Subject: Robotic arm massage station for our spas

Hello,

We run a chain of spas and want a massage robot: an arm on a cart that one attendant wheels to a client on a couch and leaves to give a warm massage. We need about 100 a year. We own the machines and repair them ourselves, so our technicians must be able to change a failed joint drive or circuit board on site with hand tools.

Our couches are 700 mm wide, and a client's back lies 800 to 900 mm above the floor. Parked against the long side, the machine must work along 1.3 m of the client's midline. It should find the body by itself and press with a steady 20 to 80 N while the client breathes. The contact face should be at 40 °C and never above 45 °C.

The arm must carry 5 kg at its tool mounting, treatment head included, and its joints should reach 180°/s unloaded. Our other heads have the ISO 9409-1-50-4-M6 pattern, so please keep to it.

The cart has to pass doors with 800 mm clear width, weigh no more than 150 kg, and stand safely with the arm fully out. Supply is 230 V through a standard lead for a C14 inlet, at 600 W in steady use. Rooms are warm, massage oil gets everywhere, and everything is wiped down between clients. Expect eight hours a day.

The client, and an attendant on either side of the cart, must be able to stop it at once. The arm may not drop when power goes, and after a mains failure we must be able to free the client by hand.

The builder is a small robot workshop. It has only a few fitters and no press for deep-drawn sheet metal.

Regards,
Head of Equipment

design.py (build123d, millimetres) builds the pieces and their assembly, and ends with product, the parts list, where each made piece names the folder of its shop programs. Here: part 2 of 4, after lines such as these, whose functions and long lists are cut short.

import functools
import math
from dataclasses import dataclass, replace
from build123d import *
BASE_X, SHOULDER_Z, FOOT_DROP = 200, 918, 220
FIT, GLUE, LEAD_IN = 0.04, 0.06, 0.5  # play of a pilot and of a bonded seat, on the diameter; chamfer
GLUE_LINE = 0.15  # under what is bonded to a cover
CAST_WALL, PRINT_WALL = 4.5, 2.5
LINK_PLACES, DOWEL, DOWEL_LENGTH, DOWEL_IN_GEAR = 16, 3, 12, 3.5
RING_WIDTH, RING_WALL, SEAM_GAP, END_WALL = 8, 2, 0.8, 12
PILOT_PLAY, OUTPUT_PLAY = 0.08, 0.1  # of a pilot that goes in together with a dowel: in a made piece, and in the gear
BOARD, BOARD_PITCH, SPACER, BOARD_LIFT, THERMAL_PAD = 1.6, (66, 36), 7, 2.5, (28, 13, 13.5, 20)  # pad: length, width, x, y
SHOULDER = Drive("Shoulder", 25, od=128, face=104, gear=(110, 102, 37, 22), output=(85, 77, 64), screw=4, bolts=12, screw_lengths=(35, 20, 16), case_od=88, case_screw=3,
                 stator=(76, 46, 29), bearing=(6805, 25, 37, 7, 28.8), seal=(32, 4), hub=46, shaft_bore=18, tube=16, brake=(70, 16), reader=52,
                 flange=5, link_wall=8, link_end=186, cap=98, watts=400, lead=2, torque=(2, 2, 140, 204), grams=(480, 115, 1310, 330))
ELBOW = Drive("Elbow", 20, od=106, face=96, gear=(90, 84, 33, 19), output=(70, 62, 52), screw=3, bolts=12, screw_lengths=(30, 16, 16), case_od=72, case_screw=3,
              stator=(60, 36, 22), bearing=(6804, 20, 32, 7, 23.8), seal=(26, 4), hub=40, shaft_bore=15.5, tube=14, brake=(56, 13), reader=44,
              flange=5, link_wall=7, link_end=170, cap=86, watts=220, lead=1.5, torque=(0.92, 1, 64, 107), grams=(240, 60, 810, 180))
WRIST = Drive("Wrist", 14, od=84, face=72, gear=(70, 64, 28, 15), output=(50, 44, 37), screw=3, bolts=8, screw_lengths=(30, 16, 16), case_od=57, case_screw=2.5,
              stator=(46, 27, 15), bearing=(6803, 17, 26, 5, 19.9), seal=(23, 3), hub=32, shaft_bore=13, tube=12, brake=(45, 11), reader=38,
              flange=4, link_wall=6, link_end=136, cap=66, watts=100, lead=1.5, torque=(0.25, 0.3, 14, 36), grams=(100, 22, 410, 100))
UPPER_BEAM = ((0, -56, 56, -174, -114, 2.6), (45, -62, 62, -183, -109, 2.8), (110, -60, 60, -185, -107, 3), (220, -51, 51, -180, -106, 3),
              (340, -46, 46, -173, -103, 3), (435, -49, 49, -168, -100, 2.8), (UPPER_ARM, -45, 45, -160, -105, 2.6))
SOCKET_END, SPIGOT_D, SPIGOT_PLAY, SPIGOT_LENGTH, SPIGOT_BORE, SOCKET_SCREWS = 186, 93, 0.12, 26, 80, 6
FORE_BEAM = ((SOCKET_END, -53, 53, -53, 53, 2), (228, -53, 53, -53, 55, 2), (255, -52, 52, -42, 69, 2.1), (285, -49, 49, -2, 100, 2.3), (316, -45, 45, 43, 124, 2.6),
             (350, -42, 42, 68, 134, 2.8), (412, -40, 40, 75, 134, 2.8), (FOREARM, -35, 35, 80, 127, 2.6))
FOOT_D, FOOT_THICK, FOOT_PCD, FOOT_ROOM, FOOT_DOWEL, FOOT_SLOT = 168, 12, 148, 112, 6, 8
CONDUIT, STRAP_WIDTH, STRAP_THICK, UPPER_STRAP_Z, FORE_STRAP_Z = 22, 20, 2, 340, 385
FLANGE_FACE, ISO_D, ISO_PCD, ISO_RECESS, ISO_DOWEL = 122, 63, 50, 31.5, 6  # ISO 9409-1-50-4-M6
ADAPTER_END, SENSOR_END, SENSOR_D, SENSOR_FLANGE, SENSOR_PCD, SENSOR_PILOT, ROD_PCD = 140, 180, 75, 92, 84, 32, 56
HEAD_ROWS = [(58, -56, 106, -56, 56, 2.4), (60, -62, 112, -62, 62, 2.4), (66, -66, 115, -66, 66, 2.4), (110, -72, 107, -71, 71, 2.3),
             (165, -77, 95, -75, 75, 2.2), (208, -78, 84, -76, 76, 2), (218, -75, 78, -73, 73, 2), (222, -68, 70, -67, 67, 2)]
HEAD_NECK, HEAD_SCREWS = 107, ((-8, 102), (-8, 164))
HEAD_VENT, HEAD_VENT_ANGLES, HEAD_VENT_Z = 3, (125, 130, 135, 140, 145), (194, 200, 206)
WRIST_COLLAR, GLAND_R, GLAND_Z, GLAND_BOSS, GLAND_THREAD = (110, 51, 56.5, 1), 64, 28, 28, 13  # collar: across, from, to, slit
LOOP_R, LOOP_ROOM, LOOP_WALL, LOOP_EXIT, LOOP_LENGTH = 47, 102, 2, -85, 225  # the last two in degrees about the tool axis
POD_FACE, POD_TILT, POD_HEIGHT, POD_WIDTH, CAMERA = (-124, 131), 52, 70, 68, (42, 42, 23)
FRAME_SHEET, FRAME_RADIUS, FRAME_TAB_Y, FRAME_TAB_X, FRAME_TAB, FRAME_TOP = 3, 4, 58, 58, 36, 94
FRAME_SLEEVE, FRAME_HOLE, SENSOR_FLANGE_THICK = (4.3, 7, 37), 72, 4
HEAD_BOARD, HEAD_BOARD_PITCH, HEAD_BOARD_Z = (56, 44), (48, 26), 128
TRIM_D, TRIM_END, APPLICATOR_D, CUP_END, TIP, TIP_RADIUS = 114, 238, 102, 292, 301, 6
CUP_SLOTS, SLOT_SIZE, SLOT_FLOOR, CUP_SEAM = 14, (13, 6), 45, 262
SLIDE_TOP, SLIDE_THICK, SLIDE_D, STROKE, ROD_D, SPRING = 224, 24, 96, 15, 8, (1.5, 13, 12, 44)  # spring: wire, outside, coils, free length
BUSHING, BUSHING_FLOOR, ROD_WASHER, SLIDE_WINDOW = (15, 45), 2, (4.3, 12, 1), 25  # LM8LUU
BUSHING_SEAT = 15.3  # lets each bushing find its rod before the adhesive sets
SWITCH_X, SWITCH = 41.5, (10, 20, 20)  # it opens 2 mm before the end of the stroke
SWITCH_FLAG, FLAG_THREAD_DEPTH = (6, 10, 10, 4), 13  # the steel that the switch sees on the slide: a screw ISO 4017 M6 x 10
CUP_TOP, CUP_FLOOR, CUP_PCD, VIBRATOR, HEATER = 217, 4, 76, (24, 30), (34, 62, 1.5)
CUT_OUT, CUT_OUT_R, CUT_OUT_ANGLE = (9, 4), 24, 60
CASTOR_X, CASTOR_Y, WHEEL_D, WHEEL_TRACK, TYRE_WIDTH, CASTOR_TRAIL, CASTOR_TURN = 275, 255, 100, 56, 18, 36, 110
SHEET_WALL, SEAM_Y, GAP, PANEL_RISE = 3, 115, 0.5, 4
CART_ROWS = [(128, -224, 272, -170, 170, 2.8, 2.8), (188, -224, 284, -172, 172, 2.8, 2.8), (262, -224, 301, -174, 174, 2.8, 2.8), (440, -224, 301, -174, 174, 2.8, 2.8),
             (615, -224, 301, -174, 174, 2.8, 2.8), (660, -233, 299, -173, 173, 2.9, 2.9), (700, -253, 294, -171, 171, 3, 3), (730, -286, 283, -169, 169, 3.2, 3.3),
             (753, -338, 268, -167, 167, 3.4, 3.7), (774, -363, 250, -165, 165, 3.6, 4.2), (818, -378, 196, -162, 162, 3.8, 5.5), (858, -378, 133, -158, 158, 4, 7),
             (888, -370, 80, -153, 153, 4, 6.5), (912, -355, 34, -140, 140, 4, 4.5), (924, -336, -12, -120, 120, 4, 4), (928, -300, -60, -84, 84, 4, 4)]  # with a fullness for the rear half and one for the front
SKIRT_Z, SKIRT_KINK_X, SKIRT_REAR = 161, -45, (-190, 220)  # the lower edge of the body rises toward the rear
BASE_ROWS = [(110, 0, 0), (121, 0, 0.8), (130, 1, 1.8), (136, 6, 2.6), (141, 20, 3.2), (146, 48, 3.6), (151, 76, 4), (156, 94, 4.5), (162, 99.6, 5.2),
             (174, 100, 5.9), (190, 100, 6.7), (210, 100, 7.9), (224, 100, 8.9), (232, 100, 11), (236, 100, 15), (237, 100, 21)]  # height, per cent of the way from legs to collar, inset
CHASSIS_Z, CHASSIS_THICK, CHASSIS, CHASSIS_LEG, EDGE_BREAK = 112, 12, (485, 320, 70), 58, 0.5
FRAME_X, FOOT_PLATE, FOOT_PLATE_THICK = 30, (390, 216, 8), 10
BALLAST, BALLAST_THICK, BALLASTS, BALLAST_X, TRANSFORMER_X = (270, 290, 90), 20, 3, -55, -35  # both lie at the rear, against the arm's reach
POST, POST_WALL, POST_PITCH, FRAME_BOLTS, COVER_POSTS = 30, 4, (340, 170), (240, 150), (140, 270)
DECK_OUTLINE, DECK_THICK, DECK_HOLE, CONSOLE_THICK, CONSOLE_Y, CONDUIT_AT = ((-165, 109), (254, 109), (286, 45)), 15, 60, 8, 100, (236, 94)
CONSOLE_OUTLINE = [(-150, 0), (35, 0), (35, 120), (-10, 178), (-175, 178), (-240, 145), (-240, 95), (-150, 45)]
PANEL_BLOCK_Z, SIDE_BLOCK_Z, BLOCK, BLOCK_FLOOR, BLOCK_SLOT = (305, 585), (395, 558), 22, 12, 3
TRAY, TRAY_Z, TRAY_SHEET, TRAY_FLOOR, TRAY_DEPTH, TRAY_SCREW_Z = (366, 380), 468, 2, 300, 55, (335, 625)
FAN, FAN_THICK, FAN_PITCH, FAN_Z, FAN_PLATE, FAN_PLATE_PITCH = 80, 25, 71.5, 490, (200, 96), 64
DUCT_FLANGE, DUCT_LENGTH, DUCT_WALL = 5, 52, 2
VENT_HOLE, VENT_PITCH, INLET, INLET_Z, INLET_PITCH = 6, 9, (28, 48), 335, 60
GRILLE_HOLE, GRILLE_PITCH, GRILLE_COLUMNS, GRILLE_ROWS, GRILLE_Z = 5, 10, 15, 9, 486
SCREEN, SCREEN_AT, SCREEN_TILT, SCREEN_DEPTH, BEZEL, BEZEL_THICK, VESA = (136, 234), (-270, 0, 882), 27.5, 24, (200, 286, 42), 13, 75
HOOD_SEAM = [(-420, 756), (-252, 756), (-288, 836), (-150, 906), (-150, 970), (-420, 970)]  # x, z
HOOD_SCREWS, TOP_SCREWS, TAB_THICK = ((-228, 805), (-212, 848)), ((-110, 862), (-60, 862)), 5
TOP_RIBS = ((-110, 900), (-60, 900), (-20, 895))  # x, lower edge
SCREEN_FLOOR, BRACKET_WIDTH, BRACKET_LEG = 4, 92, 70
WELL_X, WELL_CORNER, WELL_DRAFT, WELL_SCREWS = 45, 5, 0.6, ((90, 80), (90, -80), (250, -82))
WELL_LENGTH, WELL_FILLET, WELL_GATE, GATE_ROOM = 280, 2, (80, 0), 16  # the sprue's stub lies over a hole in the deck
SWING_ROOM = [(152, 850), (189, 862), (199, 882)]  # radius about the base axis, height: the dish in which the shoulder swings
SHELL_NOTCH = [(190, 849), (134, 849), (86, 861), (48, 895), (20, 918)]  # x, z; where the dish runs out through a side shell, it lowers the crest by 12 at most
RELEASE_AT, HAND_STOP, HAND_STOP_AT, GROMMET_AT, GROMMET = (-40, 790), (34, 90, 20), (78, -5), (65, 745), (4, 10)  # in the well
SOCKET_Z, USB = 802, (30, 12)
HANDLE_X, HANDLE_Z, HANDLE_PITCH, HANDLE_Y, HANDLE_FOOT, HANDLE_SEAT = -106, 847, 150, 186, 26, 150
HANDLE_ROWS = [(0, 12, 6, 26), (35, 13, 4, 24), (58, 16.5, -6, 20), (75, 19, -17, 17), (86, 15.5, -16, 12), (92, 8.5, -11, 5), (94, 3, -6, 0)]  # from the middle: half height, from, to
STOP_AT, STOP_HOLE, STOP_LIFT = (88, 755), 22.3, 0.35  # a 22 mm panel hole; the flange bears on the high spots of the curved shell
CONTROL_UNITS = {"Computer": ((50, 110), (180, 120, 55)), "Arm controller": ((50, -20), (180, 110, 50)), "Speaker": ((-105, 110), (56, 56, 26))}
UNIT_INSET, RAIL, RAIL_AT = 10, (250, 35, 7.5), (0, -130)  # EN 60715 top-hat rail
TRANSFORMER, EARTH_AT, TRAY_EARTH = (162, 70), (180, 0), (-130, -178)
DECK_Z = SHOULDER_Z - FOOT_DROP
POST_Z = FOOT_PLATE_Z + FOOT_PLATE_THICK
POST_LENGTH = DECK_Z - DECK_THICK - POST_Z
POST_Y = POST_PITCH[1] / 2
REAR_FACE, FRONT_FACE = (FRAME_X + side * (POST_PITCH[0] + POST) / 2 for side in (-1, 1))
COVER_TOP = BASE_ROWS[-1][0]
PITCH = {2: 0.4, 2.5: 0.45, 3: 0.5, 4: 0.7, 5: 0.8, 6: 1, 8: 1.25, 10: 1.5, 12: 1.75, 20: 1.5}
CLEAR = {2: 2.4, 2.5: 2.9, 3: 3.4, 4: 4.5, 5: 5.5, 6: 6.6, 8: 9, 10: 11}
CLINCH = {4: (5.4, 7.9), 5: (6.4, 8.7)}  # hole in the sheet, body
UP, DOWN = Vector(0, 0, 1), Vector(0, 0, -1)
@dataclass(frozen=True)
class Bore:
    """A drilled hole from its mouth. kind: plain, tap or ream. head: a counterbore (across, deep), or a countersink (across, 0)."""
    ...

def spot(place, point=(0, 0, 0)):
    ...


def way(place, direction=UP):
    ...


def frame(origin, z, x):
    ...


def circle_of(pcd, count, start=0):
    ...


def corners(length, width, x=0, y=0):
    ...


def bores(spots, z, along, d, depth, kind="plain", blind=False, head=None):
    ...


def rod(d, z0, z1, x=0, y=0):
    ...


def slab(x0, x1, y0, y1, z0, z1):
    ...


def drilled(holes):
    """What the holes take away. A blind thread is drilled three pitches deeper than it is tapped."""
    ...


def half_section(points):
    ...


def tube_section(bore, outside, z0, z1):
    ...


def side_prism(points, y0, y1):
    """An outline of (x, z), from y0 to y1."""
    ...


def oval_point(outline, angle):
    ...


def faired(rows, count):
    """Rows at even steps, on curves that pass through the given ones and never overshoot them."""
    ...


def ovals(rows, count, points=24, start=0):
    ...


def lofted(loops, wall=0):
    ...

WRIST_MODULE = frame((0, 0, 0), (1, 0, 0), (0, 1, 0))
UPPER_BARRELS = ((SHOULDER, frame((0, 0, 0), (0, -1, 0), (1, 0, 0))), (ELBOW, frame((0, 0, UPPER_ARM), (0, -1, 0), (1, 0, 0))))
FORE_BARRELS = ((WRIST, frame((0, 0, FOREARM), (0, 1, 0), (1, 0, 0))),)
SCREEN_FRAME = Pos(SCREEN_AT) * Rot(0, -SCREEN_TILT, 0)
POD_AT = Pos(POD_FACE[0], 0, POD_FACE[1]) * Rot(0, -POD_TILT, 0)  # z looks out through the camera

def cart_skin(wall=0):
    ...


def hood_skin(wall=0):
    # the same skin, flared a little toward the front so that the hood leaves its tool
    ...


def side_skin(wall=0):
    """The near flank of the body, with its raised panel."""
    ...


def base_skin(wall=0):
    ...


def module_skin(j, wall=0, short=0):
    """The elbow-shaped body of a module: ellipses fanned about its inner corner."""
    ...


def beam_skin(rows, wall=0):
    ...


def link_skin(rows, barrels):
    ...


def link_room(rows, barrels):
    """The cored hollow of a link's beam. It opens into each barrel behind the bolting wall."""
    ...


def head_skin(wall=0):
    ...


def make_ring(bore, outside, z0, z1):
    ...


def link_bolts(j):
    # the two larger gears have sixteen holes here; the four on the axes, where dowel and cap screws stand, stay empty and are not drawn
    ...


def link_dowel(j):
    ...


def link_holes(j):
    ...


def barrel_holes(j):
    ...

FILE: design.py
def barrel_pockets(j):
    """What is bored out of a link's barrel: room for the gear, the pilot, and the recess under the cap."""
    pilot = j.pilot / 2
    return half_section([(0, j.face), (j.skirt / 2, j.face), (j.skirt / 2, j.link_seat), (pilot, j.link_seat, LEAD_IN), (pilot, j.link_back), (j.recess / 2, j.link_back), (j.recess / 2, j.link_end + 1), (0, j.link_end + 1)])


def barrel_cuts(barrels):
    return [*(Solid.revolve(barrel_pockets(j), 360, Axis.Z).moved(at) for j, at in barrels), *drilled([h.moved(at) for j, at in barrels for h in barrel_holes(j)])]


def make_upper_arm():
    with BuildPart() as arm:
        add(link_skin(UPPER_BEAM, UPPER_BARRELS))
        add(link_room(UPPER_BEAM, UPPER_BARRELS), mode=Mode.SUBTRACT)
        add(barrel_cuts(UPPER_BARRELS), mode=Mode.SUBTRACT)
    return arm.part


def radial(d_at, z, count, start, *size, **how):
    return [Bore(Vector(x, y, z), Vector(-x, -y, 0).normalized(), *size, **how) for x, y in circle_of(d_at, count, start)]


SOCKET_SCREW_Z = SOCKET_END - RING_WIDTH - 9


def forearm_holes():
    return radial(SPIGOT_D, SOCKET_SCREW_Z, SOCKET_SCREWS, 0, 4, (SPIGOT_D - SPIGOT_BORE) / 2 + 0.5, "tap")


def forearm_room():
    return (link_room(FORE_BEAM, FORE_BARRELS) - slab(-99, 99, -99, 99, 0, SOCKET_END + 8)) + rod(SPIGOT_BORE, SOCKET_END - SPIGOT_LENGTH - 1, SOCKET_END + 12)


def make_forearm():
    spigot, start = (SPIGOT_D - SPIGOT_PLAY) / 2, SOCKET_END - SPIGOT_LENGTH
    with BuildPart() as arm:
        add(link_skin(FORE_BEAM, FORE_BARRELS))
        revolve(half_section([(0, start), (spigot, start, LEAD_IN), (spigot, SOCKET_END + 2), (0, SOCKET_END + 2)]), Axis.Z)
        add(forearm_room(), mode=Mode.SUBTRACT)
        add([*barrel_cuts(FORE_BARRELS), *drilled(forearm_holes())], mode=Mode.SUBTRACT)
    return arm.part


def skirt_outline(j):
    """From the pilot, round the gear, to the outside of a turned link."""
    return [(j.pilot / 2, j.link_seat, LEAD_IN), (j.skirt / 2, j.link_seat), (j.skirt / 2, j.face + SEAM_GAP, LEAD_IN), (j.od / 2, j.face + SEAM_GAP, LEAD_IN)]


def forearm_socket_outline(j=ELBOW):
    seat = SOCKET_END - RING_WIDTH
    return [*skirt_outline(j), (j.od / 2, seat), (j.od / 2 - RING_WALL, seat), (j.od / 2 - RING_WALL, SOCKET_END, LEAD_IN), (SPIGOT_D / 2, SOCKET_END, LEAD_IN), (SPIGOT_D / 2, j.link_back), (j.pilot / 2, j.link_back, LEAD_IN)]


def forearm_socket_holes():
    return [*link_holes(ELBOW), *radial(ELBOW.od, SOCKET_SCREW_Z, SOCKET_SCREWS, 0, CLEAR[4], (ELBOW.od - SPIGOT_D) / 2 + 0.5, head=(9.6, 0))]


def make_forearm_socket():
    with BuildPart() as socket:
        revolve(half_section(forearm_socket_outline()), Axis.Z)
        add(drilled(forearm_socket_holes()), mode=Mode.SUBTRACT)
    return socket.part


def pedestal_outline(j=SHOULDER):
    foot = FOOT_DROP - FOOT_THICK
    return [*skirt_outline(j), (j.od / 2, foot, 1), (FOOT_D / 2, foot, 1), (FOOT_D / 2, FOOT_DROP, LEAD_IN), (FOOT_ROOM / 2, FOOT_DROP, LEAD_IN), (FOOT_ROOM / 2, j.link_back), (j.pilot / 2, j.link_back, LEAD_IN)]


FOOT_BOLTS, FOOT_DOWELS = circle_of(FOOT_PCD, 4, 45), circle_of(FOOT_PCD, 2)


def pedestal_holes():
    return [*link_holes(SHOULDER), *bores(FOOT_BOLTS, FOOT_DROP, DOWN, CLEAR[8], FOOT_THICK), *bores(FOOT_DOWELS[:1], FOOT_DROP, DOWN, FOOT_DOWEL, FOOT_THICK, "ream")]


def make_pedestal():
    """One dowel places its foot; the other stands in a radial slot, and only clocks it."""
    with BuildPart() as pedestal:
        revolve(half_section(pedestal_outline()), Axis.Z)
        add(drilled(pedestal_holes()), mode=Mode.SUBTRACT)
        with BuildSketch(Plane.XY.offset(FOOT_DROP)):
            with Locations(FOOT_DOWELS[1]):
                SlotOverall(FOOT_SLOT, FOOT_DOWEL + FIT)
        extrude(amount=-FOOT_THICK, mode=Mode.SUBTRACT)
    return pedestal.part


ISO_BOLTS, ISO_PIN = circle_of(ISO_PCD, 4, 45), [(ISO_PCD / 2, 0)]


def tool_flange_outline(j=WRIST):
    return [*skirt_outline(j), (j.od / 2, j.link_back, 2), (ISO_D / 2, j.link_back), (ISO_D / 2, FLANGE_FACE, LEAD_IN), (ISO_RECESS / 2, FLANGE_FACE, LEAD_IN), (ISO_RECESS / 2, FLANGE_FACE - 6), (j.pilot / 2, FLANGE_FACE - 6)]


def tool_flange_holes(j=WRIST):
    thick = FLANGE_FACE - j.link_seat
    return [*bores(link_bolts(j), FLANGE_FACE, DOWN, CLEAR[j.screw], thick, head=(6, FLANGE_FACE - j.link_back)), *bores(link_dowel(j), FLANGE_FACE, DOWN, DOWEL, thick, "ream"),
            *bores(ISO_BOLTS, FLANGE_FACE, DOWN, 6, thick, "tap"), *bores(ISO_PIN, FLANGE_FACE, DOWN, ISO_DOWEL, 6, "ream", True)]


def make_tool_flange():
    with BuildPart() as flange:
        revolve(half_section(tool_flange_outline()), Axis.Z)
        add(drilled(tool_flange_holes()), mode=Mode.SUBTRACT)
    return flange.part


def strap_loop(rows, z, angle, lean):
    """Where the conduit lies against a beam: it runs along z of this place, which leans away from the beam's own way."""
    row = min(faired(rows, 200), key=lambda r: abs(r[0] - z))
    a, p, b = (Vector(*oval_point(row[1:], angle + turn), z) for turn in (-1, 0, 1))
    out = (b - a).cross(UP).normalized()
    return frame(p + out * (CONDUIT / 2 + STRAP_THICK + 1.5), UP.rotate(Axis((0, 0, 0), out), -lean), out)


UPPER_LOOP, FORE_LOOP = strap_loop(UPPER_BEAM, UPPER_STRAP_Z, 80, 50), strap_loop(FORE_BEAM, FORE_STRAP_Z, 150, 90)


def make_strap(rows, loop):
    half = STRAP_WIDTH / 2
    with BuildPart() as strap:
        add(beam_skin(rows, -STRAP_THICK) & slab(-300, 300, -300, 300, loop.position.Z - half, loop.position.Z + half))
        add(rod(CONDUIT + 2 * STRAP_THICK + 1, 1 - half, half - 1).moved(loop))
        add([beam_skin(rows, -0.08), rod(CONDUIT + 1, -half, half).moved(loop)], mode=Mode.SUBTRACT)
    return strap.part


# ---------------------------------------------------------------- head
# The frame, with shells and camera, stands on sleeves on the sensor's fixed flange; only the guide rods and springs touch its measuring face.
SENSOR_BOLTS, ROD_SPOTS, FRAME_SPOTS = circle_of(SENSOR_PCD, 4), circle_of(ROD_PCD, 3), circle_of(SENSOR_PCD, 4, 45)
SLEEVE_Z, ADAPTER_FLOOR, ADAPTER_BORE, SLIDE_END, BUSHING_Z = ADAPTER_END + SENSOR_FLANGE_THICK, 8, 26, SLIDE_TOP + SLIDE_THICK, SLIDE_TOP + BUSHING_FLOOR
FRAME_Z, ROD_END = SLEEVE_Z + FRAME_SLEEVE[2], BUSHING_Z + BUSHING[1]
FRAME_FACE, SWITCH_BOLTS = FRAME_Z + FRAME_SHEET, [(SWITCH_X, side * (SWITCH[1] / 2 - 4)) for side in (-1, 1)]
CAMERA_BACK = -(PRINT_WALL + 0.5 + CAMERA[2])
CAMERA_BOLTS, LENSES = circle_of(20, 2, 90), [(0, -14, 11), (0, 14, 11), (13, 0, 10), (-13, 0, 10)]
HEAD_BOARD_AT = frame((FRAME_TAB_X + SPACER, 0, HEAD_BOARD_Z), (1, 0, 0), (0, 0, 1))
CUP_SCREW_Z, SLIDE_WINDOWS = SLIDE_END - 5, circle_of(ROD_PCD + 2, 3, 60)


def sensor_adapter_outline():
    spigot, step = (ISO_RECESS - PILOT_PLAY) / 2, FLANGE_FACE + 8
    return [(ADAPTER_BORE / 2, FLANGE_FACE - 5, LEAD_IN), (spigot, FLANGE_FACE - 5, LEAD_IN), (spigot, FLANGE_FACE), (ISO_D / 2, FLANGE_FACE, LEAD_IN), (ISO_D / 2, step), (SENSOR_FLANGE / 2, step, LEAD_IN),
            (SENSOR_FLANGE / 2, ADAPTER_END, LEAD_IN), (SENSOR_PILOT / 2, ADAPTER_END, LEAD_IN), (SENSOR_PILOT / 2, ADAPTER_END - 3), (ADAPTER_BORE / 2, ADAPTER_END - 3)]


def sensor_adapter_holes():
    thick = ADAPTER_END - FLANGE_FACE
    return [*bores(ISO_BOLTS, ADAPTER_END, DOWN, CLEAR[6], thick, head=(10.5, thick - ADAPTER_FLOOR)), *bores(ISO_PIN, ADAPTER_END, DOWN, ISO_DOWEL, thick, "ream"), *bores(SENSOR_BOLTS + FRAME_SPOTS, ADAPTER_END, DOWN, 4, 10, "tap")]


def make_sensor_adapter():
    with BuildPart() as adapter:
        revolve(half_section(sensor_adapter_outline()), Axis.Z)
        add(drilled(sensor_adapter_holes()), mode=Mode.SUBTRACT)
    return adapter.part


def force_sensor_holes():
    return [*bores(SENSOR_BOLTS + FRAME_SPOTS, SLEEVE_Z, DOWN, CLEAR[4], SENSOR_FLANGE_THICK), *bores(ROD_SPOTS, SENSOR_END, DOWN, 6, 13, "tap", True)]


def make_force_sensor():
    pilot, r = (SENSOR_PILOT - FIT) / 2, SENSOR_D / 2
    with BuildPart() as sensor:
        revolve(half_section([(0, ADAPTER_END - 2.5), (pilot, ADAPTER_END - 2.5, 0.3), (pilot, ADAPTER_END), (SENSOR_FLANGE / 2, ADAPTER_END), (SENSOR_FLANGE / 2, SLEEVE_Z), (r, SLEEVE_Z),
                              (r, SENSOR_END - 16), (r - 1.5, SENSOR_END - 16), (r - 1.5, SENSOR_END - 14), (r, SENSOR_END - 14), (r, SENSOR_END, LEAD_IN), (0, SENSOR_END)]), Axis.Z)
        add(drilled(force_sensor_holes()), mode=Mode.SUBTRACT)
    return sensor.part


def bent_tab(root, width, thick, radius, angle, length):
    """A flange on a sheet that lies from z = 0 to thick: it leaves along x at root and turns down by the angle."""
    a, outer = math.radians(angle), radius + thick
    at = lambda r, turn: Vector(root + r * math.sin(turn), -width / 2, -radius + r * math.cos(turn))
    run = Vector(math.cos(a), 0, -math.sin(a)) * length
    arcs = [Edge.make_three_point_arc(at(r, 0), at(r, a / 2), at(r, a)) for r in (radius, outer)]
    tip = Wire.make_polygon([at(radius, a), at(radius, a) + run, at(outer, a) + run, at(outer, a)], close=False)
    return Solid.extrude(Face(Wire([*arcs, *tip.edges(), Edge.make_line(at(radius, 0), at(outer, 0))])), (0, width, 0))


def head_frame_tabs():
    """Each flange: its turn about the tool axis, root, angle and straight length."""
    look, bend_z, outer = way(POD_AT), FRAME_Z - FRAME_RADIUS, FRAME_RADIUS + FRAME_SHEET
    root = -(spot(POD_AT, (0, 0, CAMERA_BACK)).dot(look) - outer - bend_z * look.Z) / look.X
    reach = (Vector(-root, 0, bend_z) - spot(POD_AT)).dot(way(POD_AT, (1, 0, 0))) + 12
    side = (FRAME_TAB_Y - outer, 90, bend_z - FRAME_TOP)
    return [(90, *side), (270, *side), (0, FRAME_TAB_X - outer, 90, bend_z - HEAD_BOARD_Z + HEAD_BOARD[0] / 2), (180, root, POD_TILT, reach)]


def head_frame_base():
    roots, half = {turn: root for turn, root, *_ in head_frame_tabs()}, FRAME_TAB / 2
    return [spot(Rot(0, 0, turn), p) for turn in (0, 90, 180, 270) for p in ((42, -30), (42, -half), (roots[turn], -half), (roots[turn], half), (42, half), (42, 30))]


def head_frame_holes():
    sides = [Bore(Vector(x, side * FRAME_TAB_Y, z), Vector(0, -side, 0), 3, FRAME_SHEET, "tap") for x, z in HEAD_SCREWS for side in (-1, 1)]
    return [*sides, *(h.moved(HEAD_BOARD_AT) for h in bores(corners(*HEAD_BOARD_PITCH), -SPACER, DOWN, 2.5, FRAME_SHEET, "tap")),
            *(h.moved(POD_AT) for h in bores(CAMERA_BOLTS, CAMERA_BACK, DOWN, CLEAR[3], FRAME_SHEET))]


def head_frame_face():
    with BuildSketch() as base:
        Polygon(*((p.X, p.Y) for p in head_frame_base()), align=None)
        for spots, d in (([(0, 0)], FRAME_HOLE), (FRAME_SPOTS, CLEAR[4]), (SWITCH_BOLTS, CLEAR[3])):
            with Locations(*spots):
                Circle(d / 2, mode=Mode.SUBTRACT)
    return base.sketch


def make_head_frame():
    with BuildPart() as part:
        extrude(head_frame_face().moved(Pos(0, 0, FRAME_Z)), FRAME_SHEET, dir=UP)
        add([bent_tab(root, FRAME_TAB, FRAME_SHEET, FRAME_RADIUS, angle, length).moved(Pos(0, 0, FRAME_Z) * Rot(0, 0, turn)) for turn, root, angle, length in head_frame_tabs()])
        add(drilled(head_frame_holes()), mode=Mode.SUBTRACT)
    return part.part


def camera_holes():
    return bores(CAMERA_BOLTS, CAMERA_BACK, UP, 3, 6, "tap", True)


def make_camera():
    with BuildPart() as camera:
        with BuildSketch(Plane.XY.offset(CAMERA_BACK)):
            RectangleRounded(*CAMERA[:2], 5)
        extrude(amount=CAMERA[2])
        add([*drilled(camera_holes()), *(rod(d - 2, CAMERA_BACK + CAMERA[2] - 0.6, 0, x, y) for x, y, d in LENSES)], mode=Mode.SUBTRACT)
    return camera.part


def make_head_board():
    with BuildPart() as board:
        with BuildSketch():
            Rectangle(*HEAD_BOARD)
            with Locations(*corners(*HEAD_BOARD_PITCH)):
                Circle(1.35, mode=Mode.SUBTRACT)
        extrude(amount=BOARD)
    return board.part


@functools.cache
def make_head_shell(side):
    top, bottom = HEAD_ROWS[0][0], HEAD_ROWS[-1][0]
    if side > 0:
        return mirror(make_head_shell(-1), Plane.XZ)
    seats = [Bore(Vector(x, -90, z), Vector(0, 1, 0), CLEAR[3], 90 - FRAME_TAB_Y, head=(6.4, 90 - FRAME_TAB_Y - 4)) for x, z in HEAD_SCREWS]
    with BuildPart() as shell:
        add(head_skin() & slab(-200, 200, -100, -0.1, 0, TIP))
        add(head_skin(PRINT_WALL) - [Solid.make_cylinder(6, 40, Plane((x, -FRAME_TAB_Y, z), z_dir=(0, -1, 0))) for x, z in HEAD_SCREWS], mode=Mode.SUBTRACT)
        add([rod(HEAD_NECK, top - 1, top + 12), rod(TRIM_D - 3.6, bottom - 5, bottom + 1)], mode=Mode.SUBTRACT)
        add([*drilled(seats), *(rod(d, -PRINT_WALL - 1, 1, x, y).moved(POD_AT) for x, y, d in LENSES)], mode=Mode.SUBTRACT)
        add(drilled([h for angle in HEAD_VENT_ANGLES for z in HEAD_VENT_Z for h in radial(170, z, 1, -angle, HEAD_VENT, 20)]), mode=Mode.SUBTRACT)
    return shell.part


def collar_holes():
    return bores([(0, -GLAND_R)], GLAND_Z, UP, 20, GLAND_THREAD, "tap")


def make_conduit_collar():
    """It roofs the cable cup, and leads the conduit's leads into it. Slit, it springs to the size of the wrist's casting, and is bonded there at a height gauged from the tool flange."""
    (d, z0, z1, slit), root, inner = WRIST_COLLAR, GLAND_Z + GLAND_THREAD, WRIST.od / 2 + 1.5
    with BuildPart() as collar:
        revolve(half_section([(0, z0), (d / 2, z0, 2.5), (d / 2, z1), (0, z1)]), Axis.Z)
        add([rod(GLAND_BOSS, GLAND_Z, z1, 0, -GLAND_R), slab(-GLAND_BOSS / 2, GLAND_BOSS / 2, -GLAND_R, 0, root, z1)])
        add([module_skin(WRIST, -GLUE_LINE).moved(WRIST_MODULE), slab(-slit / 2, slit / 2, 0, d, z0, z1)], mode=Mode.SUBTRACT)
        with BuildSketch(Plane.YZ):
            Polygon((-GLAND_R - 7, root), (7 - GLAND_R, root), (-inner, root + 7), (-inner, z1 + 1), (-LOOP_ROOM / 2 - 2, z1 + 1), (-LOOP_ROOM / 2 - 2, z1 - PRINT_WALL), (-GLAND_R - 7, root + 8), align=None)
        extrude(amount=7.5, both=True, mode=Mode.SUBTRACT)
        add([rod(20 - PITCH[20], GLAND_Z - 1, root, 0, -GLAND_R), rod(20, root, root + 5, 0, -GLAND_R)], mode=Mode.SUBTRACT)  # printed at the core size of the M20 thread
    return collar.part


def make_cable_cup():
    """It turns with the head, and keeps the rolling loop between its wall and the tool flange."""
    hub, r, top, floor = ISO_D / 2 + GLUE_LINE, LOOP_ROOM / 2, HEAD_ROWS[0][0] + 0.2, WRIST.link_back
    with BuildPart() as cup:
        revolve(half_section([(hub, floor), (r, floor), (r, top, LEAD_IN), (r + LOOP_WALL, top), (r + LOOP_WALL, floor + PRINT_WALL, 1), (hub, floor + PRINT_WALL)]), Axis.Z)
        revolve(tube_section(LOOP_ROOM - 2, LOOP_ROOM + 4 * LOOP_WALL, floor - 11, floor).moved(Rot(0, 0, LOOP_EXIT + 8)), Axis.Z, 34, mode=Mode.SUBTRACT)  # the leads' window
    return cup.part


def make_trim_ring():
    bore, r, face = APPLICATOR_D / 2 + 0.8, TRIM_D / 2, HEAD_ROWS[-1][0]
    with BuildPart() as ring:
        revolve(half_section([(bore, face - 4.8), (r + 0.5, face - 4.8, 0.5), (r + 0.5, face - 2.8), (r - 2, face - 2.8), (r - 2, face + 0.2), (r, face + 0.2), (r - 1, TRIM_END, 1.5), (bore, TRIM_END, 0.5)]), Axis.Z)
    return ring.part


def slide_outline():
    hub = SENSOR_END + STROKE
    return [(5, hub, LEAD_IN), (14, hub, LEAD_IN), (14, SLIDE_TOP), (SLIDE_D / 2, SLIDE_TOP, LEAD_IN), (SLIDE_D / 2, SLIDE_END, LEAD_IN), (5, SLIDE_END, LEAD_IN)]


def slide_holes():
    """The ball bushings are bonded in their seats while they stand on the rods."""
    return [*bores(ROD_SPOTS, SLIDE_END, DOWN, ROD_D + 1, SLIDE_THICK, head=(BUSHING_SEAT, SLIDE_THICK - BUSHING_FLOOR)), *bores(SLIDE_WINDOWS, SLIDE_END, DOWN, SLIDE_WINDOW, SLIDE_THICK),
            *radial(SLIDE_D, CUP_SCREW_Z, 3, 30, 3, 9, "tap", True), *bores([(SWITCH_X, 0)], SLIDE_TOP, UP, SWITCH_FLAG[0], FLAG_THREAD_DEPTH, "tap", True)]


def make_slide():
    with BuildPart() as slide:
        revolve(half_section(slide_outline()), Axis.Z)
        add(drilled(slide_holes()), mode=Mode.SUBTRACT)
    return slide.part


def guide_rod_holes():
    return bores([(0, 0)], ROD_END, DOWN, 4, 10, "tap", True)


def make_guide_rod():
    r = (ROD_D - FIT) / 2
    with BuildPart() as shaft:
        revolve(half_section([(0, SENSOR_END - 11), (3, SENSOR_END - 11, 0.6), (3, SENSOR_END), (r, SENSOR_END), (r, ROD_END, LEAD_IN), (0, ROD_END)]), Axis.Z)
        add([slab(-r, r, *sorted((side * 3.5, side * 5)), SENSOR_END + 6, SENSOR_END + 14) for side in (-1, 1)], mode=Mode.SUBTRACT)  # spanner flats
        add(drilled(guide_rod_holes()), mode=Mode.SUBTRACT)
    return shaft.part


def switch_holes():
    return bores(SWITCH_BOLTS, FRAME_FACE, UP, 3, 7, "tap", True)


def make_overtravel_switch():
    with BuildPart() as switch:
        extrude(rounded_face(*SWITCH[:2], 2, SWITCH_X).moved(Pos(0, 0, FRAME_FACE)), SWITCH[2], dir=UP)
        add(drilled(switch_holes()), mode=Mode.SUBTRACT)
    return switch.part


def make_spring():
    return make_ring(SPRING[1] - 2 * SPRING[0], SPRING[1], 0, SLIDE_TOP - SENSOR_END)


def make_applicator_cup():
    """Its slots are blind and its floor is sealed to the plate, so that oil stays outside. It comes off by three screws below the trim ring."""
    r, bore, floor, band = APPLICATOR_D / 2, SLIDE_D / 2 + 0.15, CUP_END - CUP_FLOOR, SLOT_FLOOR - PRINT_WALL
    with BuildPart() as cup:
        revolve(half_section([(bore, CUP_TOP, LEAD_IN), (r, CUP_TOP, LEAD_IN), (r, CUP_SEAM - 0.6), (r - 0.6, CUP_SEAM), (r, CUP_SEAM + 0.6), (r - 1.5, CUP_END), (CUP_PCD / 2 - 5, CUP_END), (CUP_PCD / 2 - 5, floor),
                              (band, floor), (band, floor - SLOT_SIZE[1] - 3), (bore - 1.5, floor - SLOT_SIZE[1] - 7), (bore - 1.5, SLIDE_END), (bore, SLIDE_END)]), Axis.Z)
        for x, y in circle_of(2 * SLOT_FLOOR, CUP_SLOTS):
            with BuildSketch(Plane((x, y, floor - SLOT_SIZE[1] / 2 - 0.5), x_dir=(-y, x, 0), z_dir=(x, y, 0))):
                SlotOverall(*SLOT_SIZE)
            extrude(amount=10, mode=Mode.SUBTRACT)
        add(drilled([*bores(circle_of(CUP_PCD, 3), floor, UP, CLEAR[3], CUP_FLOOR), *radial(2 * r, CUP_SCREW_Z, 3, 30, CLEAR[3], 3.5, head=(7.2, 0))]), mode=Mode.SUBTRACT)
    return cup.part


def contact_plate_outline():
    """Before its rim is rounded."""
    r, boss, seat = APPLICATOR_D / 2 - 1.5, CUP_END - 8, (VIBRATOR[0] + GLUE) / 2
    return [(0, CUP_END - 1), (seat, CUP_END - 1), (seat, boss, LEAD_IN), (VIBRATOR[0] / 2 + 3, boss, LEAD_IN), (VIBRATOR[0] / 2 + 3, CUP_END), (r, CUP_END), (r, TIP), (0, TIP)]


def contact_plate_holes():
    return bores(circle_of(CUP_PCD, 3), CUP_END, UP, 3, 5, "tap", True)


def make_contact_plate():
    with BuildPart() as plate:
        revolve(half_section(contact_plate_outline()), Axis.Z)
        fillet(plate.edges().sort_by(Axis.Z)[-1], TIP_RADIUS)
        add(drilled(contact_plate_holes()), mode=Mode.SUBTRACT)
    return plate.part


def make_heater():
    """Open where the cut-out sits on the bare plate."""
    with BuildPart() as pad:
        revolve(tube_section(*HEATER[:2], CUP_END - HEATER[2], CUP_END), Axis.Z)
        add(slab(0, HEATER[1], -CUT_OUT[0] / 2 - 1, CUT_OUT[0] / 2 + 1, 0, TIP).moved(Rot(0, 0, CUT_OUT_ANGLE)), mode=Mode.SUBTRACT)
    return pad.part


def make_cut_out():
    with BuildPart() as switch:
        revolve(half_section([(0, -CUT_OUT[1]), (CUT_OUT[0] / 2, -CUT_OUT[1], 0.6), (CUT_OUT[0] / 2, 0), (0, 0)]), Axis.Z)
    return switch.part


def make_vibrator():
    with BuildPart() as motor:
        revolve(half_section([(0, CUP_END - 1 - VIBRATOR[1]), (VIBRATOR[0] / 2, CUP_END - 1 - VIBRATOR[1], 1), (VIBRATOR[0] / 2, CUP_END - 1, LEAD_IN), (0, CUP_END - 1)]), Axis.Z)
    return motor.part


def make_conduit_fitting():
    with BuildPart() as fitting:
        revolve(half_section([(7.5, -13), (10, -13, 0.6), (10, 0), (13, 0), (13, 5), (14, 5), (14, 15, 1.5), (CONDUIT / 2 + 0.2, 15), (CONDUIT / 2 + 0.2, 4), (7.5, 4)]), Axis.Z)
    return fitting.part


# ---------------------------------------------------------------- chassis and frame
CASTORS = corners(2 * CASTOR_X, 2 * CASTOR_Y)
POSTS, FRAME_BOLT_SPOTS, COVER_POST_SPOTS = corners(*POST_PITCH, FRAME_X), corners(*FRAME_BOLTS, FRAME_X), corners(*COVER_POSTS, FRAME_X)
HANDLE_SPOTS = [(HANDLE_X + side * HANDLE_PITCH / 2, HANDLE_Z) for side in (-1, 1)]
FAN_SCREW_Z = (FAN_Z - FAN_PLATE_PITCH / 2, FAN_Z + FAN_PLATE_PITCH / 2)


def plate(face, thick, holes=()):
    with BuildPart() as part:
        extrude(face, thick, dir=UP)
        if holes:
            add(drilled(holes), mode=Mode.SUBTRACT)
    return part.part


def rounded_face(length, width, radius, x=0, cuts=()):
    """A rounded rectangle, less round holes given as (spots, diameter)."""
    with BuildSketch() as face:
        with Locations((x, 0)):
            RectangleRounded(length, width, radius)
        for spots, d in cuts:
            with Locations(*spots):
                Circle(d / 2, mode=Mode.SUBTRACT)
    return face.sketch


def chassis_face():
    with BuildSketch() as face:
        with Locations((FRAME_X - 2.5, 0)):
            RectangleRounded(*CHASSIS)
        for x, y in CASTORS:
            SlotCenterPoint((x * 0.7, y * 0.7), (x, y), CHASSIS_LEG)
    return face.sketch


def chassis_holes():
    return [h for spots, d in ((CASTORS, 12), (FRAME_BOLT_SPOTS, 10), (COVER_POST_SPOTS, 5)) for h in bores(spots, 0, UP, d, CHASSIS_THICK, "tap", head=(d + 2 * EDGE_BREAK, 0))]


def make_chassis():
    """The edges of its underside, which a hand meets under the base cover, are broken."""
    with BuildPart() as chassis:
        extrude(chassis_face(), CHASSIS_THICK, dir=UP)
        chamfer(chassis.faces().sort_by(Axis.Z)[0].edges(), EDGE_BREAK)
        add(drilled(chassis_holes()), mode=Mode.SUBTRACT)
    return chassis.part


def ballast_face():
    return rounded_face(*BALLAST, BALLAST_X)


def ballast_holes():
    return bores([(x, y) for x, y in FRAME_BOLT_SPOTS + COVER_POST_SPOTS if x < FRAME_X], BALLAST_THICK, DOWN, CLEAR[10], BALLAST_THICK)


def make_ballast():
    return plate(ballast_face(), BALLAST_THICK, ballast_holes())


def foot_plate_face():
    return rounded_face(*FOOT_PLATE, FRAME_X, [(FRAME_BOLT_SPOTS, CLEAR[10]), (POSTS, 10)])


def foot_plate_holes():
    return [*bores([(TRANSFORMER_X, 0)], FOOT_PLATE_THICK, DOWN, 8, FOOT_PLATE_THICK, "tap"), *bores([EARTH_AT], FOOT_PLATE_THICK, DOWN, 5, FOOT_PLATE_THICK, "tap")]


def make_foot_plate():
    return plate(foot_plate_face(), FOOT_PLATE_THICK, foot_plate_holes())


def post_holes():
    """Tapped right through, so that one post serves at all four corners."""
    return [*(Bore(Vector(side * POST / 2, 0, z - POST_Z), Vector(-side, 0, 0), 4, POST_WALL, "tap") for z in (*PANEL_BLOCK_Z, *SIDE_BLOCK_Z, *FAN_SCREW_Z) for side in (-1, 1)),
            *(Bore(Vector(0, POST / 2, z - POST_Z), Vector(0, -1, 0), 4, POST_WALL, "tap") for z in TRAY_SCREW_Z)]


def make_post():
    with BuildPart() as post:
        with BuildSketch():
            RectangleRounded(POST, POST, POST_WALL + 1)
            RectangleRounded(POST - 2 * POST_WALL, POST - 2 * POST_WALL, 1, mode=Mode.SUBTRACT)
        extrude(amount=POST_LENGTH)
        add(drilled(post_holes()), mode=Mode.SUBTRACT)
    return post.part


def deck_face():
    with BuildSketch() as face:
        Polygon(*((x, -y) for x, y in DECK_OUTLINE), *DECK_OUTLINE[::-1], align=None)
        fillet(face.vertices(), 8)
        with Locations((BASE_X, 0)):
            Circle(DECK_HOLE / 2, mode=Mode.SUBTRACT)
        with Locations(WELL_GATE):
            Circle(GATE_ROOM / 2, mode=Mode.SUBTRACT)
        with Locations((-50, 0)):
            RectangleRounded(130, 110, 20, mode=Mode.SUBTRACT)
    return face.sketch

def deck_holes():
    under_arm = lambda spots: [(BASE_X + x, y) for x, y in spots]
    return [*bores(under_arm(FOOT_BOLTS), DECK_THICK, DOWN, 8, DECK_THICK, "tap"), *bores(under_arm(FOOT_DOWELS), DECK_THICK, DOWN, FOOT_DOWEL, 8, "ream", True),
            *bores(WELL_SCREWS, DECK_THICK, DOWN, 4, DECK_THICK, "tap"), *bores([CONDUIT_AT], DECK_THICK, DOWN, 20, DECK_THICK, "tap")]


def make_deck():
    return plate(deck_face(), DECK_THICK, deck_holes())


def console_plate_face():
    with BuildSketch() as face:
        Polygon(*CONSOLE_OUTLINE, align=None)
        fillet(face.vertices().filter_by(lambda v: v.Y > 1), 10)
        with Locations((-55, 80)):
            RectangleRounded(120, 80, 20, mode=Mode.SUBTRACT)
    return face.sketch


def console_plate_holes():
    above_deck = lambda spots: [(x, z - DECK_Z) for x, z in spots]
    return [*bores(above_deck(HANDLE_SPOTS), CONSOLE_THICK, DOWN, 8, CONSOLE_THICK, "tap"), *bores(above_deck(HOOD_SCREWS + TOP_SCREWS), CONSOLE_THICK, DOWN, 4, CONSOLE_THICK, "tap")]


def make_console_plate():
    return plate(console_plate_face(), CONSOLE_THICK, console_plate_holes())


FAN_BOLTS, FAN_PLATE_BOLTS = corners(FAN_PITCH, FAN_PITCH), corners(POST_PITCH[1], FAN_PLATE_PITCH)


def fan_plate_face():
    return rounded_face(*FAN_PLATE, 5, 0, [([(0, 0)], FAN - 4), (FAN_PLATE_BOLTS, CLEAR[4]), (FAN_BOLTS, CLINCH[4][0])])


def make_fan_plate():
    return plate(fan_plate_face(), TRAY_SHEET)


def make_fan_duct():
    """It leads the fan's air to the vents of the front panel."""
    with BuildPart() as duct:
        extrude(rounded_face(FAN + 8, FAN + 8, 6, 0, [([(0, 0)], FAN - 4), (FAN_BOLTS, CLEAR[4])]), DUCT_FLANGE, dir=UP)
        revolve(tube_section(FAN, FAN + 2 * DUCT_WALL, DUCT_FLANGE, DUCT_LENGTH), Axis.Z)
    return duct.part


def unit_bolts(size, x=0, y=0):
    return corners(size[0] - 2 * UNIT_INSET, size[1] - 2 * UNIT_INSET, x, y)


TRAY_BOLTS = [(side * POST_PITCH[0] / 2, z - TRAY_Z) for side in (-1, 1) for z in TRAY_SCREW_Z]
RAIL_BOLTS = [(RAIL_AT[0] + side * (RAIL[0] / 2 - 10), RAIL_AT[1]) for side in (-1, 1)]


def tray_cuts(units):
    nuts = (RAIL_BOLTS, CLINCH[4][0]) if units is CONTROL_UNITS else ([TRAY_EARTH], CLINCH[5][0])
    return [([p for at, size in units.values() for p in unit_bolts(size, *at)], CLEAR[4]), nuts]


def make_tray(units):
    """A hat section that hangs between two posts, so that its units face the side shell."""
    t, wall = TRAY_SHEET, TRAY_FLOOR / 2
    half = [(wall + t, -t), (wall + t, TRAY_DEPTH), (TRAY[0] / 2, TRAY_DEPTH), (TRAY[0] / 2, TRAY_DEPTH + t), (wall, TRAY_DEPTH + t), (wall, 0)]
    with BuildPart() as tray:
        with BuildSketch(Plane.XZ) as section:
            Polygon(*half, *((-x, z) for x, z in half[::-1]), align=None)
            for bends, radius in (((half[0], half[4]), 2 * t), ((half[1], half[5]), t)):
                fillet(section.vertices().filter_by(lambda v: (round(abs(v.X), 3), round(v.Y, 3)) in bends), radius)
        extrude(amount=TRAY[1] / 2, both=True)
        add(drilled([*bores(TRAY_BOLTS, TRAY_DEPTH + t, DOWN, CLEAR[4], t), *(h for spots, d in tray_cuts(units) for h in bores(spots, 0, DOWN, d, t))]), mode=Mode.SUBTRACT)
    return tray.part


# ---------------------------------------------------------------- covers of the cart
def hood_room(gap=0):
    with BuildPart() as room:
        with BuildSketch(Plane.XZ) as seam:
            Polygon(*HOOD_SEAM, align=None)
            fillet(seam.vertices(), 8)
            if gap:
                offset(amount=gap)
        extrude(amount=250, both=True)
    return room.part


def shell_notch():
    with BuildPart() as room:
        with BuildSketch(Plane.XZ) as edge:
            Polygon(*SHELL_NOTCH, (SHELL_NOTCH[-1][0], 950), (SHELL_NOTCH[0][0], 950), align=None)
            fillet(edge.vertices(), 12)
        extrude(amount=250, both=True)
    return room.part


def swing_room(wall=0):
    (r0, z0), (r1, z1), (r2, z2) = SWING_ROOM
    dish = half_section([(0, z0 - wall), (r0, z0 - wall), (r1 + wall, z1 - wall), (r2 + wall, z2), (r2 + wall + (1000 - z2) * math.tan(math.radians(WELL_DRAFT)), 1000), (0, 1000)])
    dish = dish.fillet_2d(WELL_FILLET + wall, [v for v in dish.vertices() if v.X > 0 and v.Z <= z2])
    return Solid.revolve(dish, 360, Axis.Z).moved(Pos(BASE_X, 0))


SKIRT = [(-400, SKIRT_REAR[1]), SKIRT_REAR, (SKIRT_KINK_X, SKIRT_Z), (400, SKIRT_Z)]


@functools.cache
def stop_place():
    """On the near flank, square to the shell."""
    hit = min(cart_skin(-PANEL_RISE).find_intersection_points(Axis((STOP_AT[0], 0, STOP_AT[1]), (0, 1, 0))), key=lambda found: found[0].Y)
    return Plane(hit[0], z_dir=hit[1]).location


def stop_hole():
    return [h.moved(stop_place()) for h in bores([(0, 0)], 0, DOWN, STOP_HOLE, SHEET_WALL + 1)]


@functools.cache
def make_side_shell(side):
    if side > 0:
        return mirror(make_side_shell(-1), Plane.XZ)
    with BuildPart() as shell:
        add(side_skin() & side_prism([*SKIRT, (400, 1000), (-400, 1000)], -250, -SEAM_Y))
        add(side_skin(SHEET_WALL), mode=Mode.SUBTRACT)
        add([hood_room(2 * GAP), shell_notch(), *drilled(stop_hole())], mode=Mode.SUBTRACT)
        with BuildSketch(Plane.XZ):
            with Locations(*HANDLE_SPOTS):
                Circle(HANDLE_FOOT / 2 + GAP)
        extrude(amount=250, mode=Mode.SUBTRACT)
    return shell.part


def vent_spots():
    return [(VENT_PITCH * (i + k / 2), FAN_Z + VENT_PITCH * k * math.sqrt(3) / 2) for i in range(-4, 5) for k in range(-4, 5) if abs(i + k) <= 4]


def grille_spots():
    return [(GRILLE_PITCH * (i + k % 2 / 2 - (GRILLE_COLUMNS - 1) / 2), GRILLE_Z + GRILLE_PITCH * (k - (GRILLE_ROWS - 1) / 2) * math.sqrt(3) / 2) for k in range(GRILLE_ROWS) for i in range(GRILLE_COLUMNS - k % 2)]


PANEL_SCREWS = [(side * POST_Y, z) for side in (-1, 1) for z in PANEL_BLOCK_Z]
INLET_SCREWS = [(0, INLET_Z + side * INLET_PITCH / 2) for side in (-1, 1)]
PANEL_HOLE, PLUG_HOLE, HEAD_ROOM, COVER_HOLE = 13, 10, 8, 6
PLUG_FOOT, PLUG_FINGER, PLUG_WALL, PLUG_PLAY, BARB = 268, 11, 1.5, 0.2, 0.6


def end_panel_box(side):
    """From x, to x, from z, to z."""
    return (180, 400, SKIRT_Z, DECK_Z - GAP) if side > 0 else (-400, -150, SKIRT_REAR[1], HOOD_SEAM[0][1] - 2 * GAP)


def make_end_panel(side):
    x0, x1, z0, z1 = end_panel_box(side)
    with BuildPart() as panel:
        add(cart_skin() & slab(x0, x1, GAP - SEAM_Y, SEAM_Y - GAP, z0, z1))
        add(cart_skin(SHEET_WALL), mode=Mode.SUBTRACT)
        with BuildSketch(Plane.YZ):
            with Locations(*PANEL_SCREWS):
                Circle(PANEL_HOLE / 2)
            if side > 0:  # the fan's vents and the IEC 60320 C14 inlet
                with Locations(*vent_spots()):
                    Circle(VENT_HOLE / 2)
                with Locations((0, INLET_Z)):
                    RectangleRounded(*INLET, 3)
                with Locations(*INLET_SCREWS):
                    Circle(CLEAR[3] / 2)
            else:
                with Locations(*grille_spots()):
                    Circle(GRILLE_HOLE / 2)
        extrude(amount=side * 400, mode=Mode.SUBTRACT)
    return panel.part


BLOCK_LEVEL = CART_ROWS[3][0]  # the body has one section all through the heights of the blocks
PANEL_ENDS = (Pos(CART_ROWS[3][1] + CART_ROWS[3][2], 0, 0) * Rot(0, 180, 0), Pos(0, 0, 0))  # the rear, then the front
PLUG_AT = frame((PLUG_FOOT, POST_Y, 0), (1, 0, 0), (0, 1, 0))


def make_panel_block(side):
    """Its spigot stands in the panel's drilled hole, which places it for bonding."""
    face, r = FRONT_FACE if side > 0 else REAR_FACE, HEAD_ROOM / 2
    groove = r + BARB + PLUG_PLAY
    plug_seat = half_section([(0, 0), (groove, 0), (groove, 2.2), (r, 2.2 + groove - r), (r, PLUG_FINGER, LEAD_IN), (PLUG_HOLE / 2, PLUG_FINGER), (PLUG_HOLE / 2, 40), (0, 40)])
    with BuildPart() as block:
        add((cart_skin(SHEET_WALL + 0.1) & slab(*sorted((face, side * 400)), POST_Y - BLOCK / 2, POST_Y + BLOCK / 2, BLOCK_LEVEL - BLOCK / 2, BLOCK_LEVEL + BLOCK / 2)).moved(Pos(0, 0, -BLOCK_LEVEL)))
        add(cart_skin().moved(Pos(0, 0, -BLOCK_LEVEL)) & rod(PANEL_HOLE - 2 * GLUE_LINE, 5, 40).moved(PANEL_ENDS[side > 0] * PLUG_AT))
        add(drilled([Bore(Vector(face + side * 100, POST_Y, 0), Vector(-side, 0, 0), CLEAR[4], 100, head=(HEAD_ROOM, 100 - BLOCK_FLOOR))]), mode=Mode.SUBTRACT)
        add(Solid.revolve(plug_seat, 360, Axis.Z).moved(PANEL_ENDS[side > 0] * PLUG_AT), mode=Mode.SUBTRACT)
    return block.part


def make_panel_plug():
    # flush with the skin, over a screw of an end panel; four barbed fingers hold it with 20 N, and their ramps let go when a blade lifts it by the notch
    r, tip, head = HEAD_ROOM / 2 - PLUG_PLAY, HEAD_ROOM / 2 + BARB, PLUG_HOLE / 2 - PLUG_PLAY
    with BuildPart() as plug:
        add(Solid.revolve(half_section([(r - 1, 0), (r - 0.2, 0), (tip, 1.8), (tip, 2.2), (r, 2.2 + tip - r), (r, PLUG_FINGER), (head, PLUG_FINGER), (head, 30), (0, 30), (0, PLUG_FINGER), (r - PLUG_WALL, PLUG_FINGER)]), 360, Axis.Z).moved(PLUG_AT))
        add([slab(-10, 10, -1, 1, -1, PLUG_FINGER).moved(PLUG_AT * Rot(0, 0, turn)) for turn in (0, 90)], mode=Mode.SUBTRACT)
        add(slab(-head - 1, 1.2 - head, -2, 2, PLUG_FINGER + 4, 31).moved(PLUG_AT), mode=Mode.SUBTRACT)
        add(cart_skin().moved(Pos(0, 0, -BLOCK_LEVEL)), mode=Mode.INTERSECT)
    return plug.part


def make_side_block(side):
    """Bonded while it is screwed to a master frame, so that any shell fits any cart. A ramp leads it past the post, and a slot lets the seam be set."""
    face, skin = (FRONT_FACE, cart_skin(SHEET_WALL + 0.1 - PANEL_RISE)) if side > 0 else (REAR_FACE, cart_skin(SHEET_WALL + 0.1))
    with BuildPart() as block:
        add((skin & slab(*sorted((face, face + side * BLOCK)), POST_Y - BLOCK / 2, 250, BLOCK_LEVEL - BLOCK / 2, BLOCK_LEVEL + BLOCK / 2)).moved(Pos(0, 0, -BLOCK_LEVEL)))
        chamfer(block.edges().filter_by(Axis.Z).sort_by_distance((face, 0, 0))[0], 3)
        for width, start in ((CLEAR[4], 0), (HEAD_ROOM, BLOCK_FLOOR)):
            with BuildSketch(Plane.YZ.offset(face + side * start)):
                with Locations((POST_Y, 0)):
                    SlotCenterToCenter(BLOCK_SLOT, width)
            extrude(amount=side * BLOCK, mode=Mode.SUBTRACT)
    return block.part


def frame_opening():
    return rounded_face(FOOT_PLATE[0] + 6, FOOT_PLATE[1] + 6, FOOT_PLATE[2] + 3, FRAME_X)


def make_base_cover():
    with BuildPart() as cover:
        add(base_skin() & slab(-400, 400, -400, 400, BASE_ROWS[0][0], 300))
        add(base_skin(SHEET_WALL), mode=Mode.SUBTRACT)
        extrude(frame_opening().moved(Pos(0, 0, COVER_TOP - 10)), 20, dir=UP, mode=Mode.SUBTRACT)
        add(drilled(bores(COVER_POST_SPOTS, COVER_TOP, DOWN, COVER_HOLE, SHEET_WALL)), mode=Mode.SUBTRACT)
    return cover.part


def screen_block(grow, z0, z1):
    return Solid.extrude(rounded_face(SCREEN[0] + 2 * grow, SCREEN[1] + 2 * grow, 4 + grow).face().moved(Pos(0, 0, z0)), (0, 0, z1 - z0))


VESA_BOLTS = corners(VESA, VESA)  # VESA 75


@functools.cache
def usb_place():
    hit = min(hood_skin().find_intersection_points(Axis((0, 0, SOCKET_Z), (1, 0, 0))), key=lambda found: found[0].X)
    return Plane(hit[0], x_dir=(0, 1, 0), z_dir=(hit[1].X, 0, hit[1].Z)).location


def above_screen(z):
    return slab(-300, 300, -300, 300, z, 300).moved(SCREEN_FRAME)


def screen_opening():
    return rounded_face(SCREEN[0] + 7, SCREEN[1] + 7, 7.5)


def usb_opening():
    return rounded_face(USB[0] - 4, USB[1] - 4, 2.5)


def hood_mould():
    return hood_skin(SHEET_WALL) - above_screen(-BEZEL_THICK - GLUE_LINE - SHEET_WALL)


def make_console_hood():
    with BuildPart() as hood:
        add((hood_skin() & hood_room()) - above_screen(-BEZEL_THICK - GLUE_LINE))
        add(hood_mould(), mode=Mode.SUBTRACT)
        extrude(screen_opening().moved(SCREEN_FRAME), 2 * BEZEL_THICK, dir=way(SCREEN_FRAME, DOWN), mode=Mode.SUBTRACT)
        extrude(usb_opening().moved(usb_place() * Pos(0, 0, 2)), 10, dir=way(usb_place(), DOWN), mode=Mode.SUBTRACT)
    return hood.part


def make_screen_bezel():
    with BuildPart() as bezel:
        with BuildSketch(Plane.XY.offset(-BEZEL_THICK)):
            RectangleRounded(*BEZEL)
        extrude(amount=BEZEL_THICK)
        fillet(bezel.faces().sort_by(Axis.Z)[-1].edges(), 7)
        with BuildSketch(Plane.XY.offset(-BEZEL_THICK)):
            RectangleRounded(BEZEL[0] - 10, BEZEL[1] - 10, BEZEL[2] - 5)
        extrude(amount=BEZEL_THICK - SHEET_WALL, mode=Mode.SUBTRACT)
        add(screen_block(3, -SCREEN_DEPTH - SCREEN_FLOOR, -1))
        add([screen_block(0.4, -SCREEN_DEPTH, 5), slab(40, 62, -25, 25, -SCREEN_DEPTH - 10, -5), *drilled(bores(VESA_BOLTS, -SCREEN_DEPTH, DOWN, CLEAR[4], SCREEN_FLOOR))], mode=Mode.SUBTRACT)
    return bezel.part


BRACKET_AT, BRACKET_ROOT = SCREEN_FRAME * Pos(0, 0, -SCREEN_DEPTH - SCREEN_FLOOR - TRAY_SHEET), CONSOLE_Y - TRAY_SHEET
BRACKET_SCREWS = [spot(BRACKET_AT.inverse(), (x, 0, z)) for x, z in HOOD_SCREWS]


def make_screen_bracket():
    with BuildPart() as bracket:
        with BuildSketch():
            Rectangle(BRACKET_WIDTH, 2 * BRACKET_ROOT)
            with Locations(*VESA_BOLTS):
                Circle(CLEAR[4] / 2, mode=Mode.SUBTRACT)
        extrude(amount=TRAY_SHEET)
        add([bent_tab(BRACKET_ROOT, BRACKET_WIDTH, TRAY_SHEET, TRAY_SHEET, 90, BRACKET_LEG).moved(Rot(0, 0, turn)) for turn in (90, 270)])
        with BuildSketch(Plane.XZ):
            with Locations(*((p.X, p.Z) for p in BRACKET_SCREWS)):
                Circle(CLEAR[4] / 2)
        extrude(amount=CONSOLE_Y + 10, both=True, mode=Mode.SUBTRACT)
    return bracket.part


def make_top_cover():
    (x0, z), (x1, _) = TOP_SCREWS
    tabs = [slab(x0 - 10, x1 + 10, *sorted((side * CONSOLE_Y, side * (CONSOLE_Y + TAB_THICK))), z - 10, 1000) for side in (-1, 1)]
    ribs = [slab(x - SHEET_WALL / 2, x + SHEET_WALL / 2, -CONSOLE_Y - 1, CONSOLE_Y + 1, low, 1000) for x, low in TOP_RIBS]
    with BuildPart() as cover:
        add(cart_skin() & slab(HOOD_SEAM[3][0] + 2 * GAP, WELL_X - GAP, GAP - SEAM_Y, SEAM_Y - GAP, 800, 1000))
        add(cart_skin(SHEET_WALL) - tabs - ribs, mode=Mode.SUBTRACT)
        add(swing_room(SHEET_WALL + GAP), mode=Mode.SUBTRACT)
        add(drilled([Bore(Vector(x, side * (CONSOLE_Y + TAB_THICK), z), Vector(0, -side, 0), CLEAR[4], TAB_THICK) for x, z in TOP_SCREWS for side in (-1, 1)]), mode=Mode.SUBTRACT)
    return cover.part


def well_tub(wall=0):
    """Open toward the front, and widest at the top of the cart."""
    top = CART_ROWS[-1][0]
    with BuildPart() as tub:
        with BuildSketch(Plane.XY.offset(top)):
            with Locations((WELL_X + WELL_LENGTH / 2, 0)):
                RectangleRounded(WELL_LENGTH - 2 * wall, 2 * (SEAM_Y - GAP - wall), WELL_CORNER + SHEET_WALL - wall)
        extrude(amount=DECK_Z + wall - top, taper=WELL_DRAFT)
        fillet(tub.faces().sort_by(Axis.Z)[0].edges(), WELL_CORNER - wall)
    return tub.part


@functools.cache
def well_body(wall=0):
    """Tub and dish as one, rounded where they meet. With a wall: the room inside them."""
    with BuildPart() as body:
        add(well_tub(wall))
        add(swing_room(SHEET_WALL - wall))
        fillet(body.edges(Select.NEW), WELL_FILLET + wall)
    return body.part


def in_well(y, z):
    """On the inside of its rear wall."""
    top = CART_ROWS[-1][0]
    return Pos(WELL_X + SHEET_WALL, y, top) * Rot(0, -WELL_DRAFT, 0) * frame((0, 0, z - top), (1, 0, 0), (0, 1, 0))


def well_holes():
    return [h.moved(in_well(*at)) for d, at in ((STOP_HOLE, RELEASE_AT), (GROMMET[1], GROMMET_AT)) for h in bores([(0, 0)], 0, DOWN, d, SHEET_WALL)]


def well_floor_holes():
    return [rod(d, DECK_Z, DECK_Z + SHEET_WALL + 1, x, y) for spots, d in (([(BASE_X, 0)], FOOT_D + 3), (WELL_SCREWS, CLEAR[4]), ([CONDUIT_AT], 20.5)) for x, y in spots]


def make_arm_well():
    with BuildPart() as well:
        add(well_body())
        add(well_body(SHEET_WALL), mode=Mode.SUBTRACT)
        add(cart_skin(), mode=Mode.INTERSECT)
        add([*well_floor_holes(), *drilled(well_holes())], mode=Mode.SUBTRACT)
    return well.part


HANDLE_FLOOR, SLEEVE, WASHER = 14, 11, 1.6


def make_handle():
    """Along z, bowed toward y."""
    rows = [(side * s, -high, high, y0, y1, 2.2) for side, part in ((-1, HANDLE_ROWS[:0:-1]), (1, HANDLE_ROWS)) for s, high, y0, y1 in part]
    seat = HANDLE_SEAT - HANDLE_Y
    with BuildPart() as handle:
        add(lofted(ovals(rows, 31, 16)))
        add([Solid.make_cylinder(HANDLE_FOOT / 2, -seat - 2, Plane((0, seat, side * HANDLE_PITCH / 2), z_dir=(0, 1, 0))) for side in (-1, 1)])
        add(drilled([Bore(Vector(0, 25, side * HANDLE_PITCH / 2), Vector(0, -1, 0), SLEEVE + 0.3, 25 - seat, head=(16.8, 25 - seat - HANDLE_FLOOR)) for side in (-1, 1)]), mode=Mode.SUBTRACT)
    return handle.part
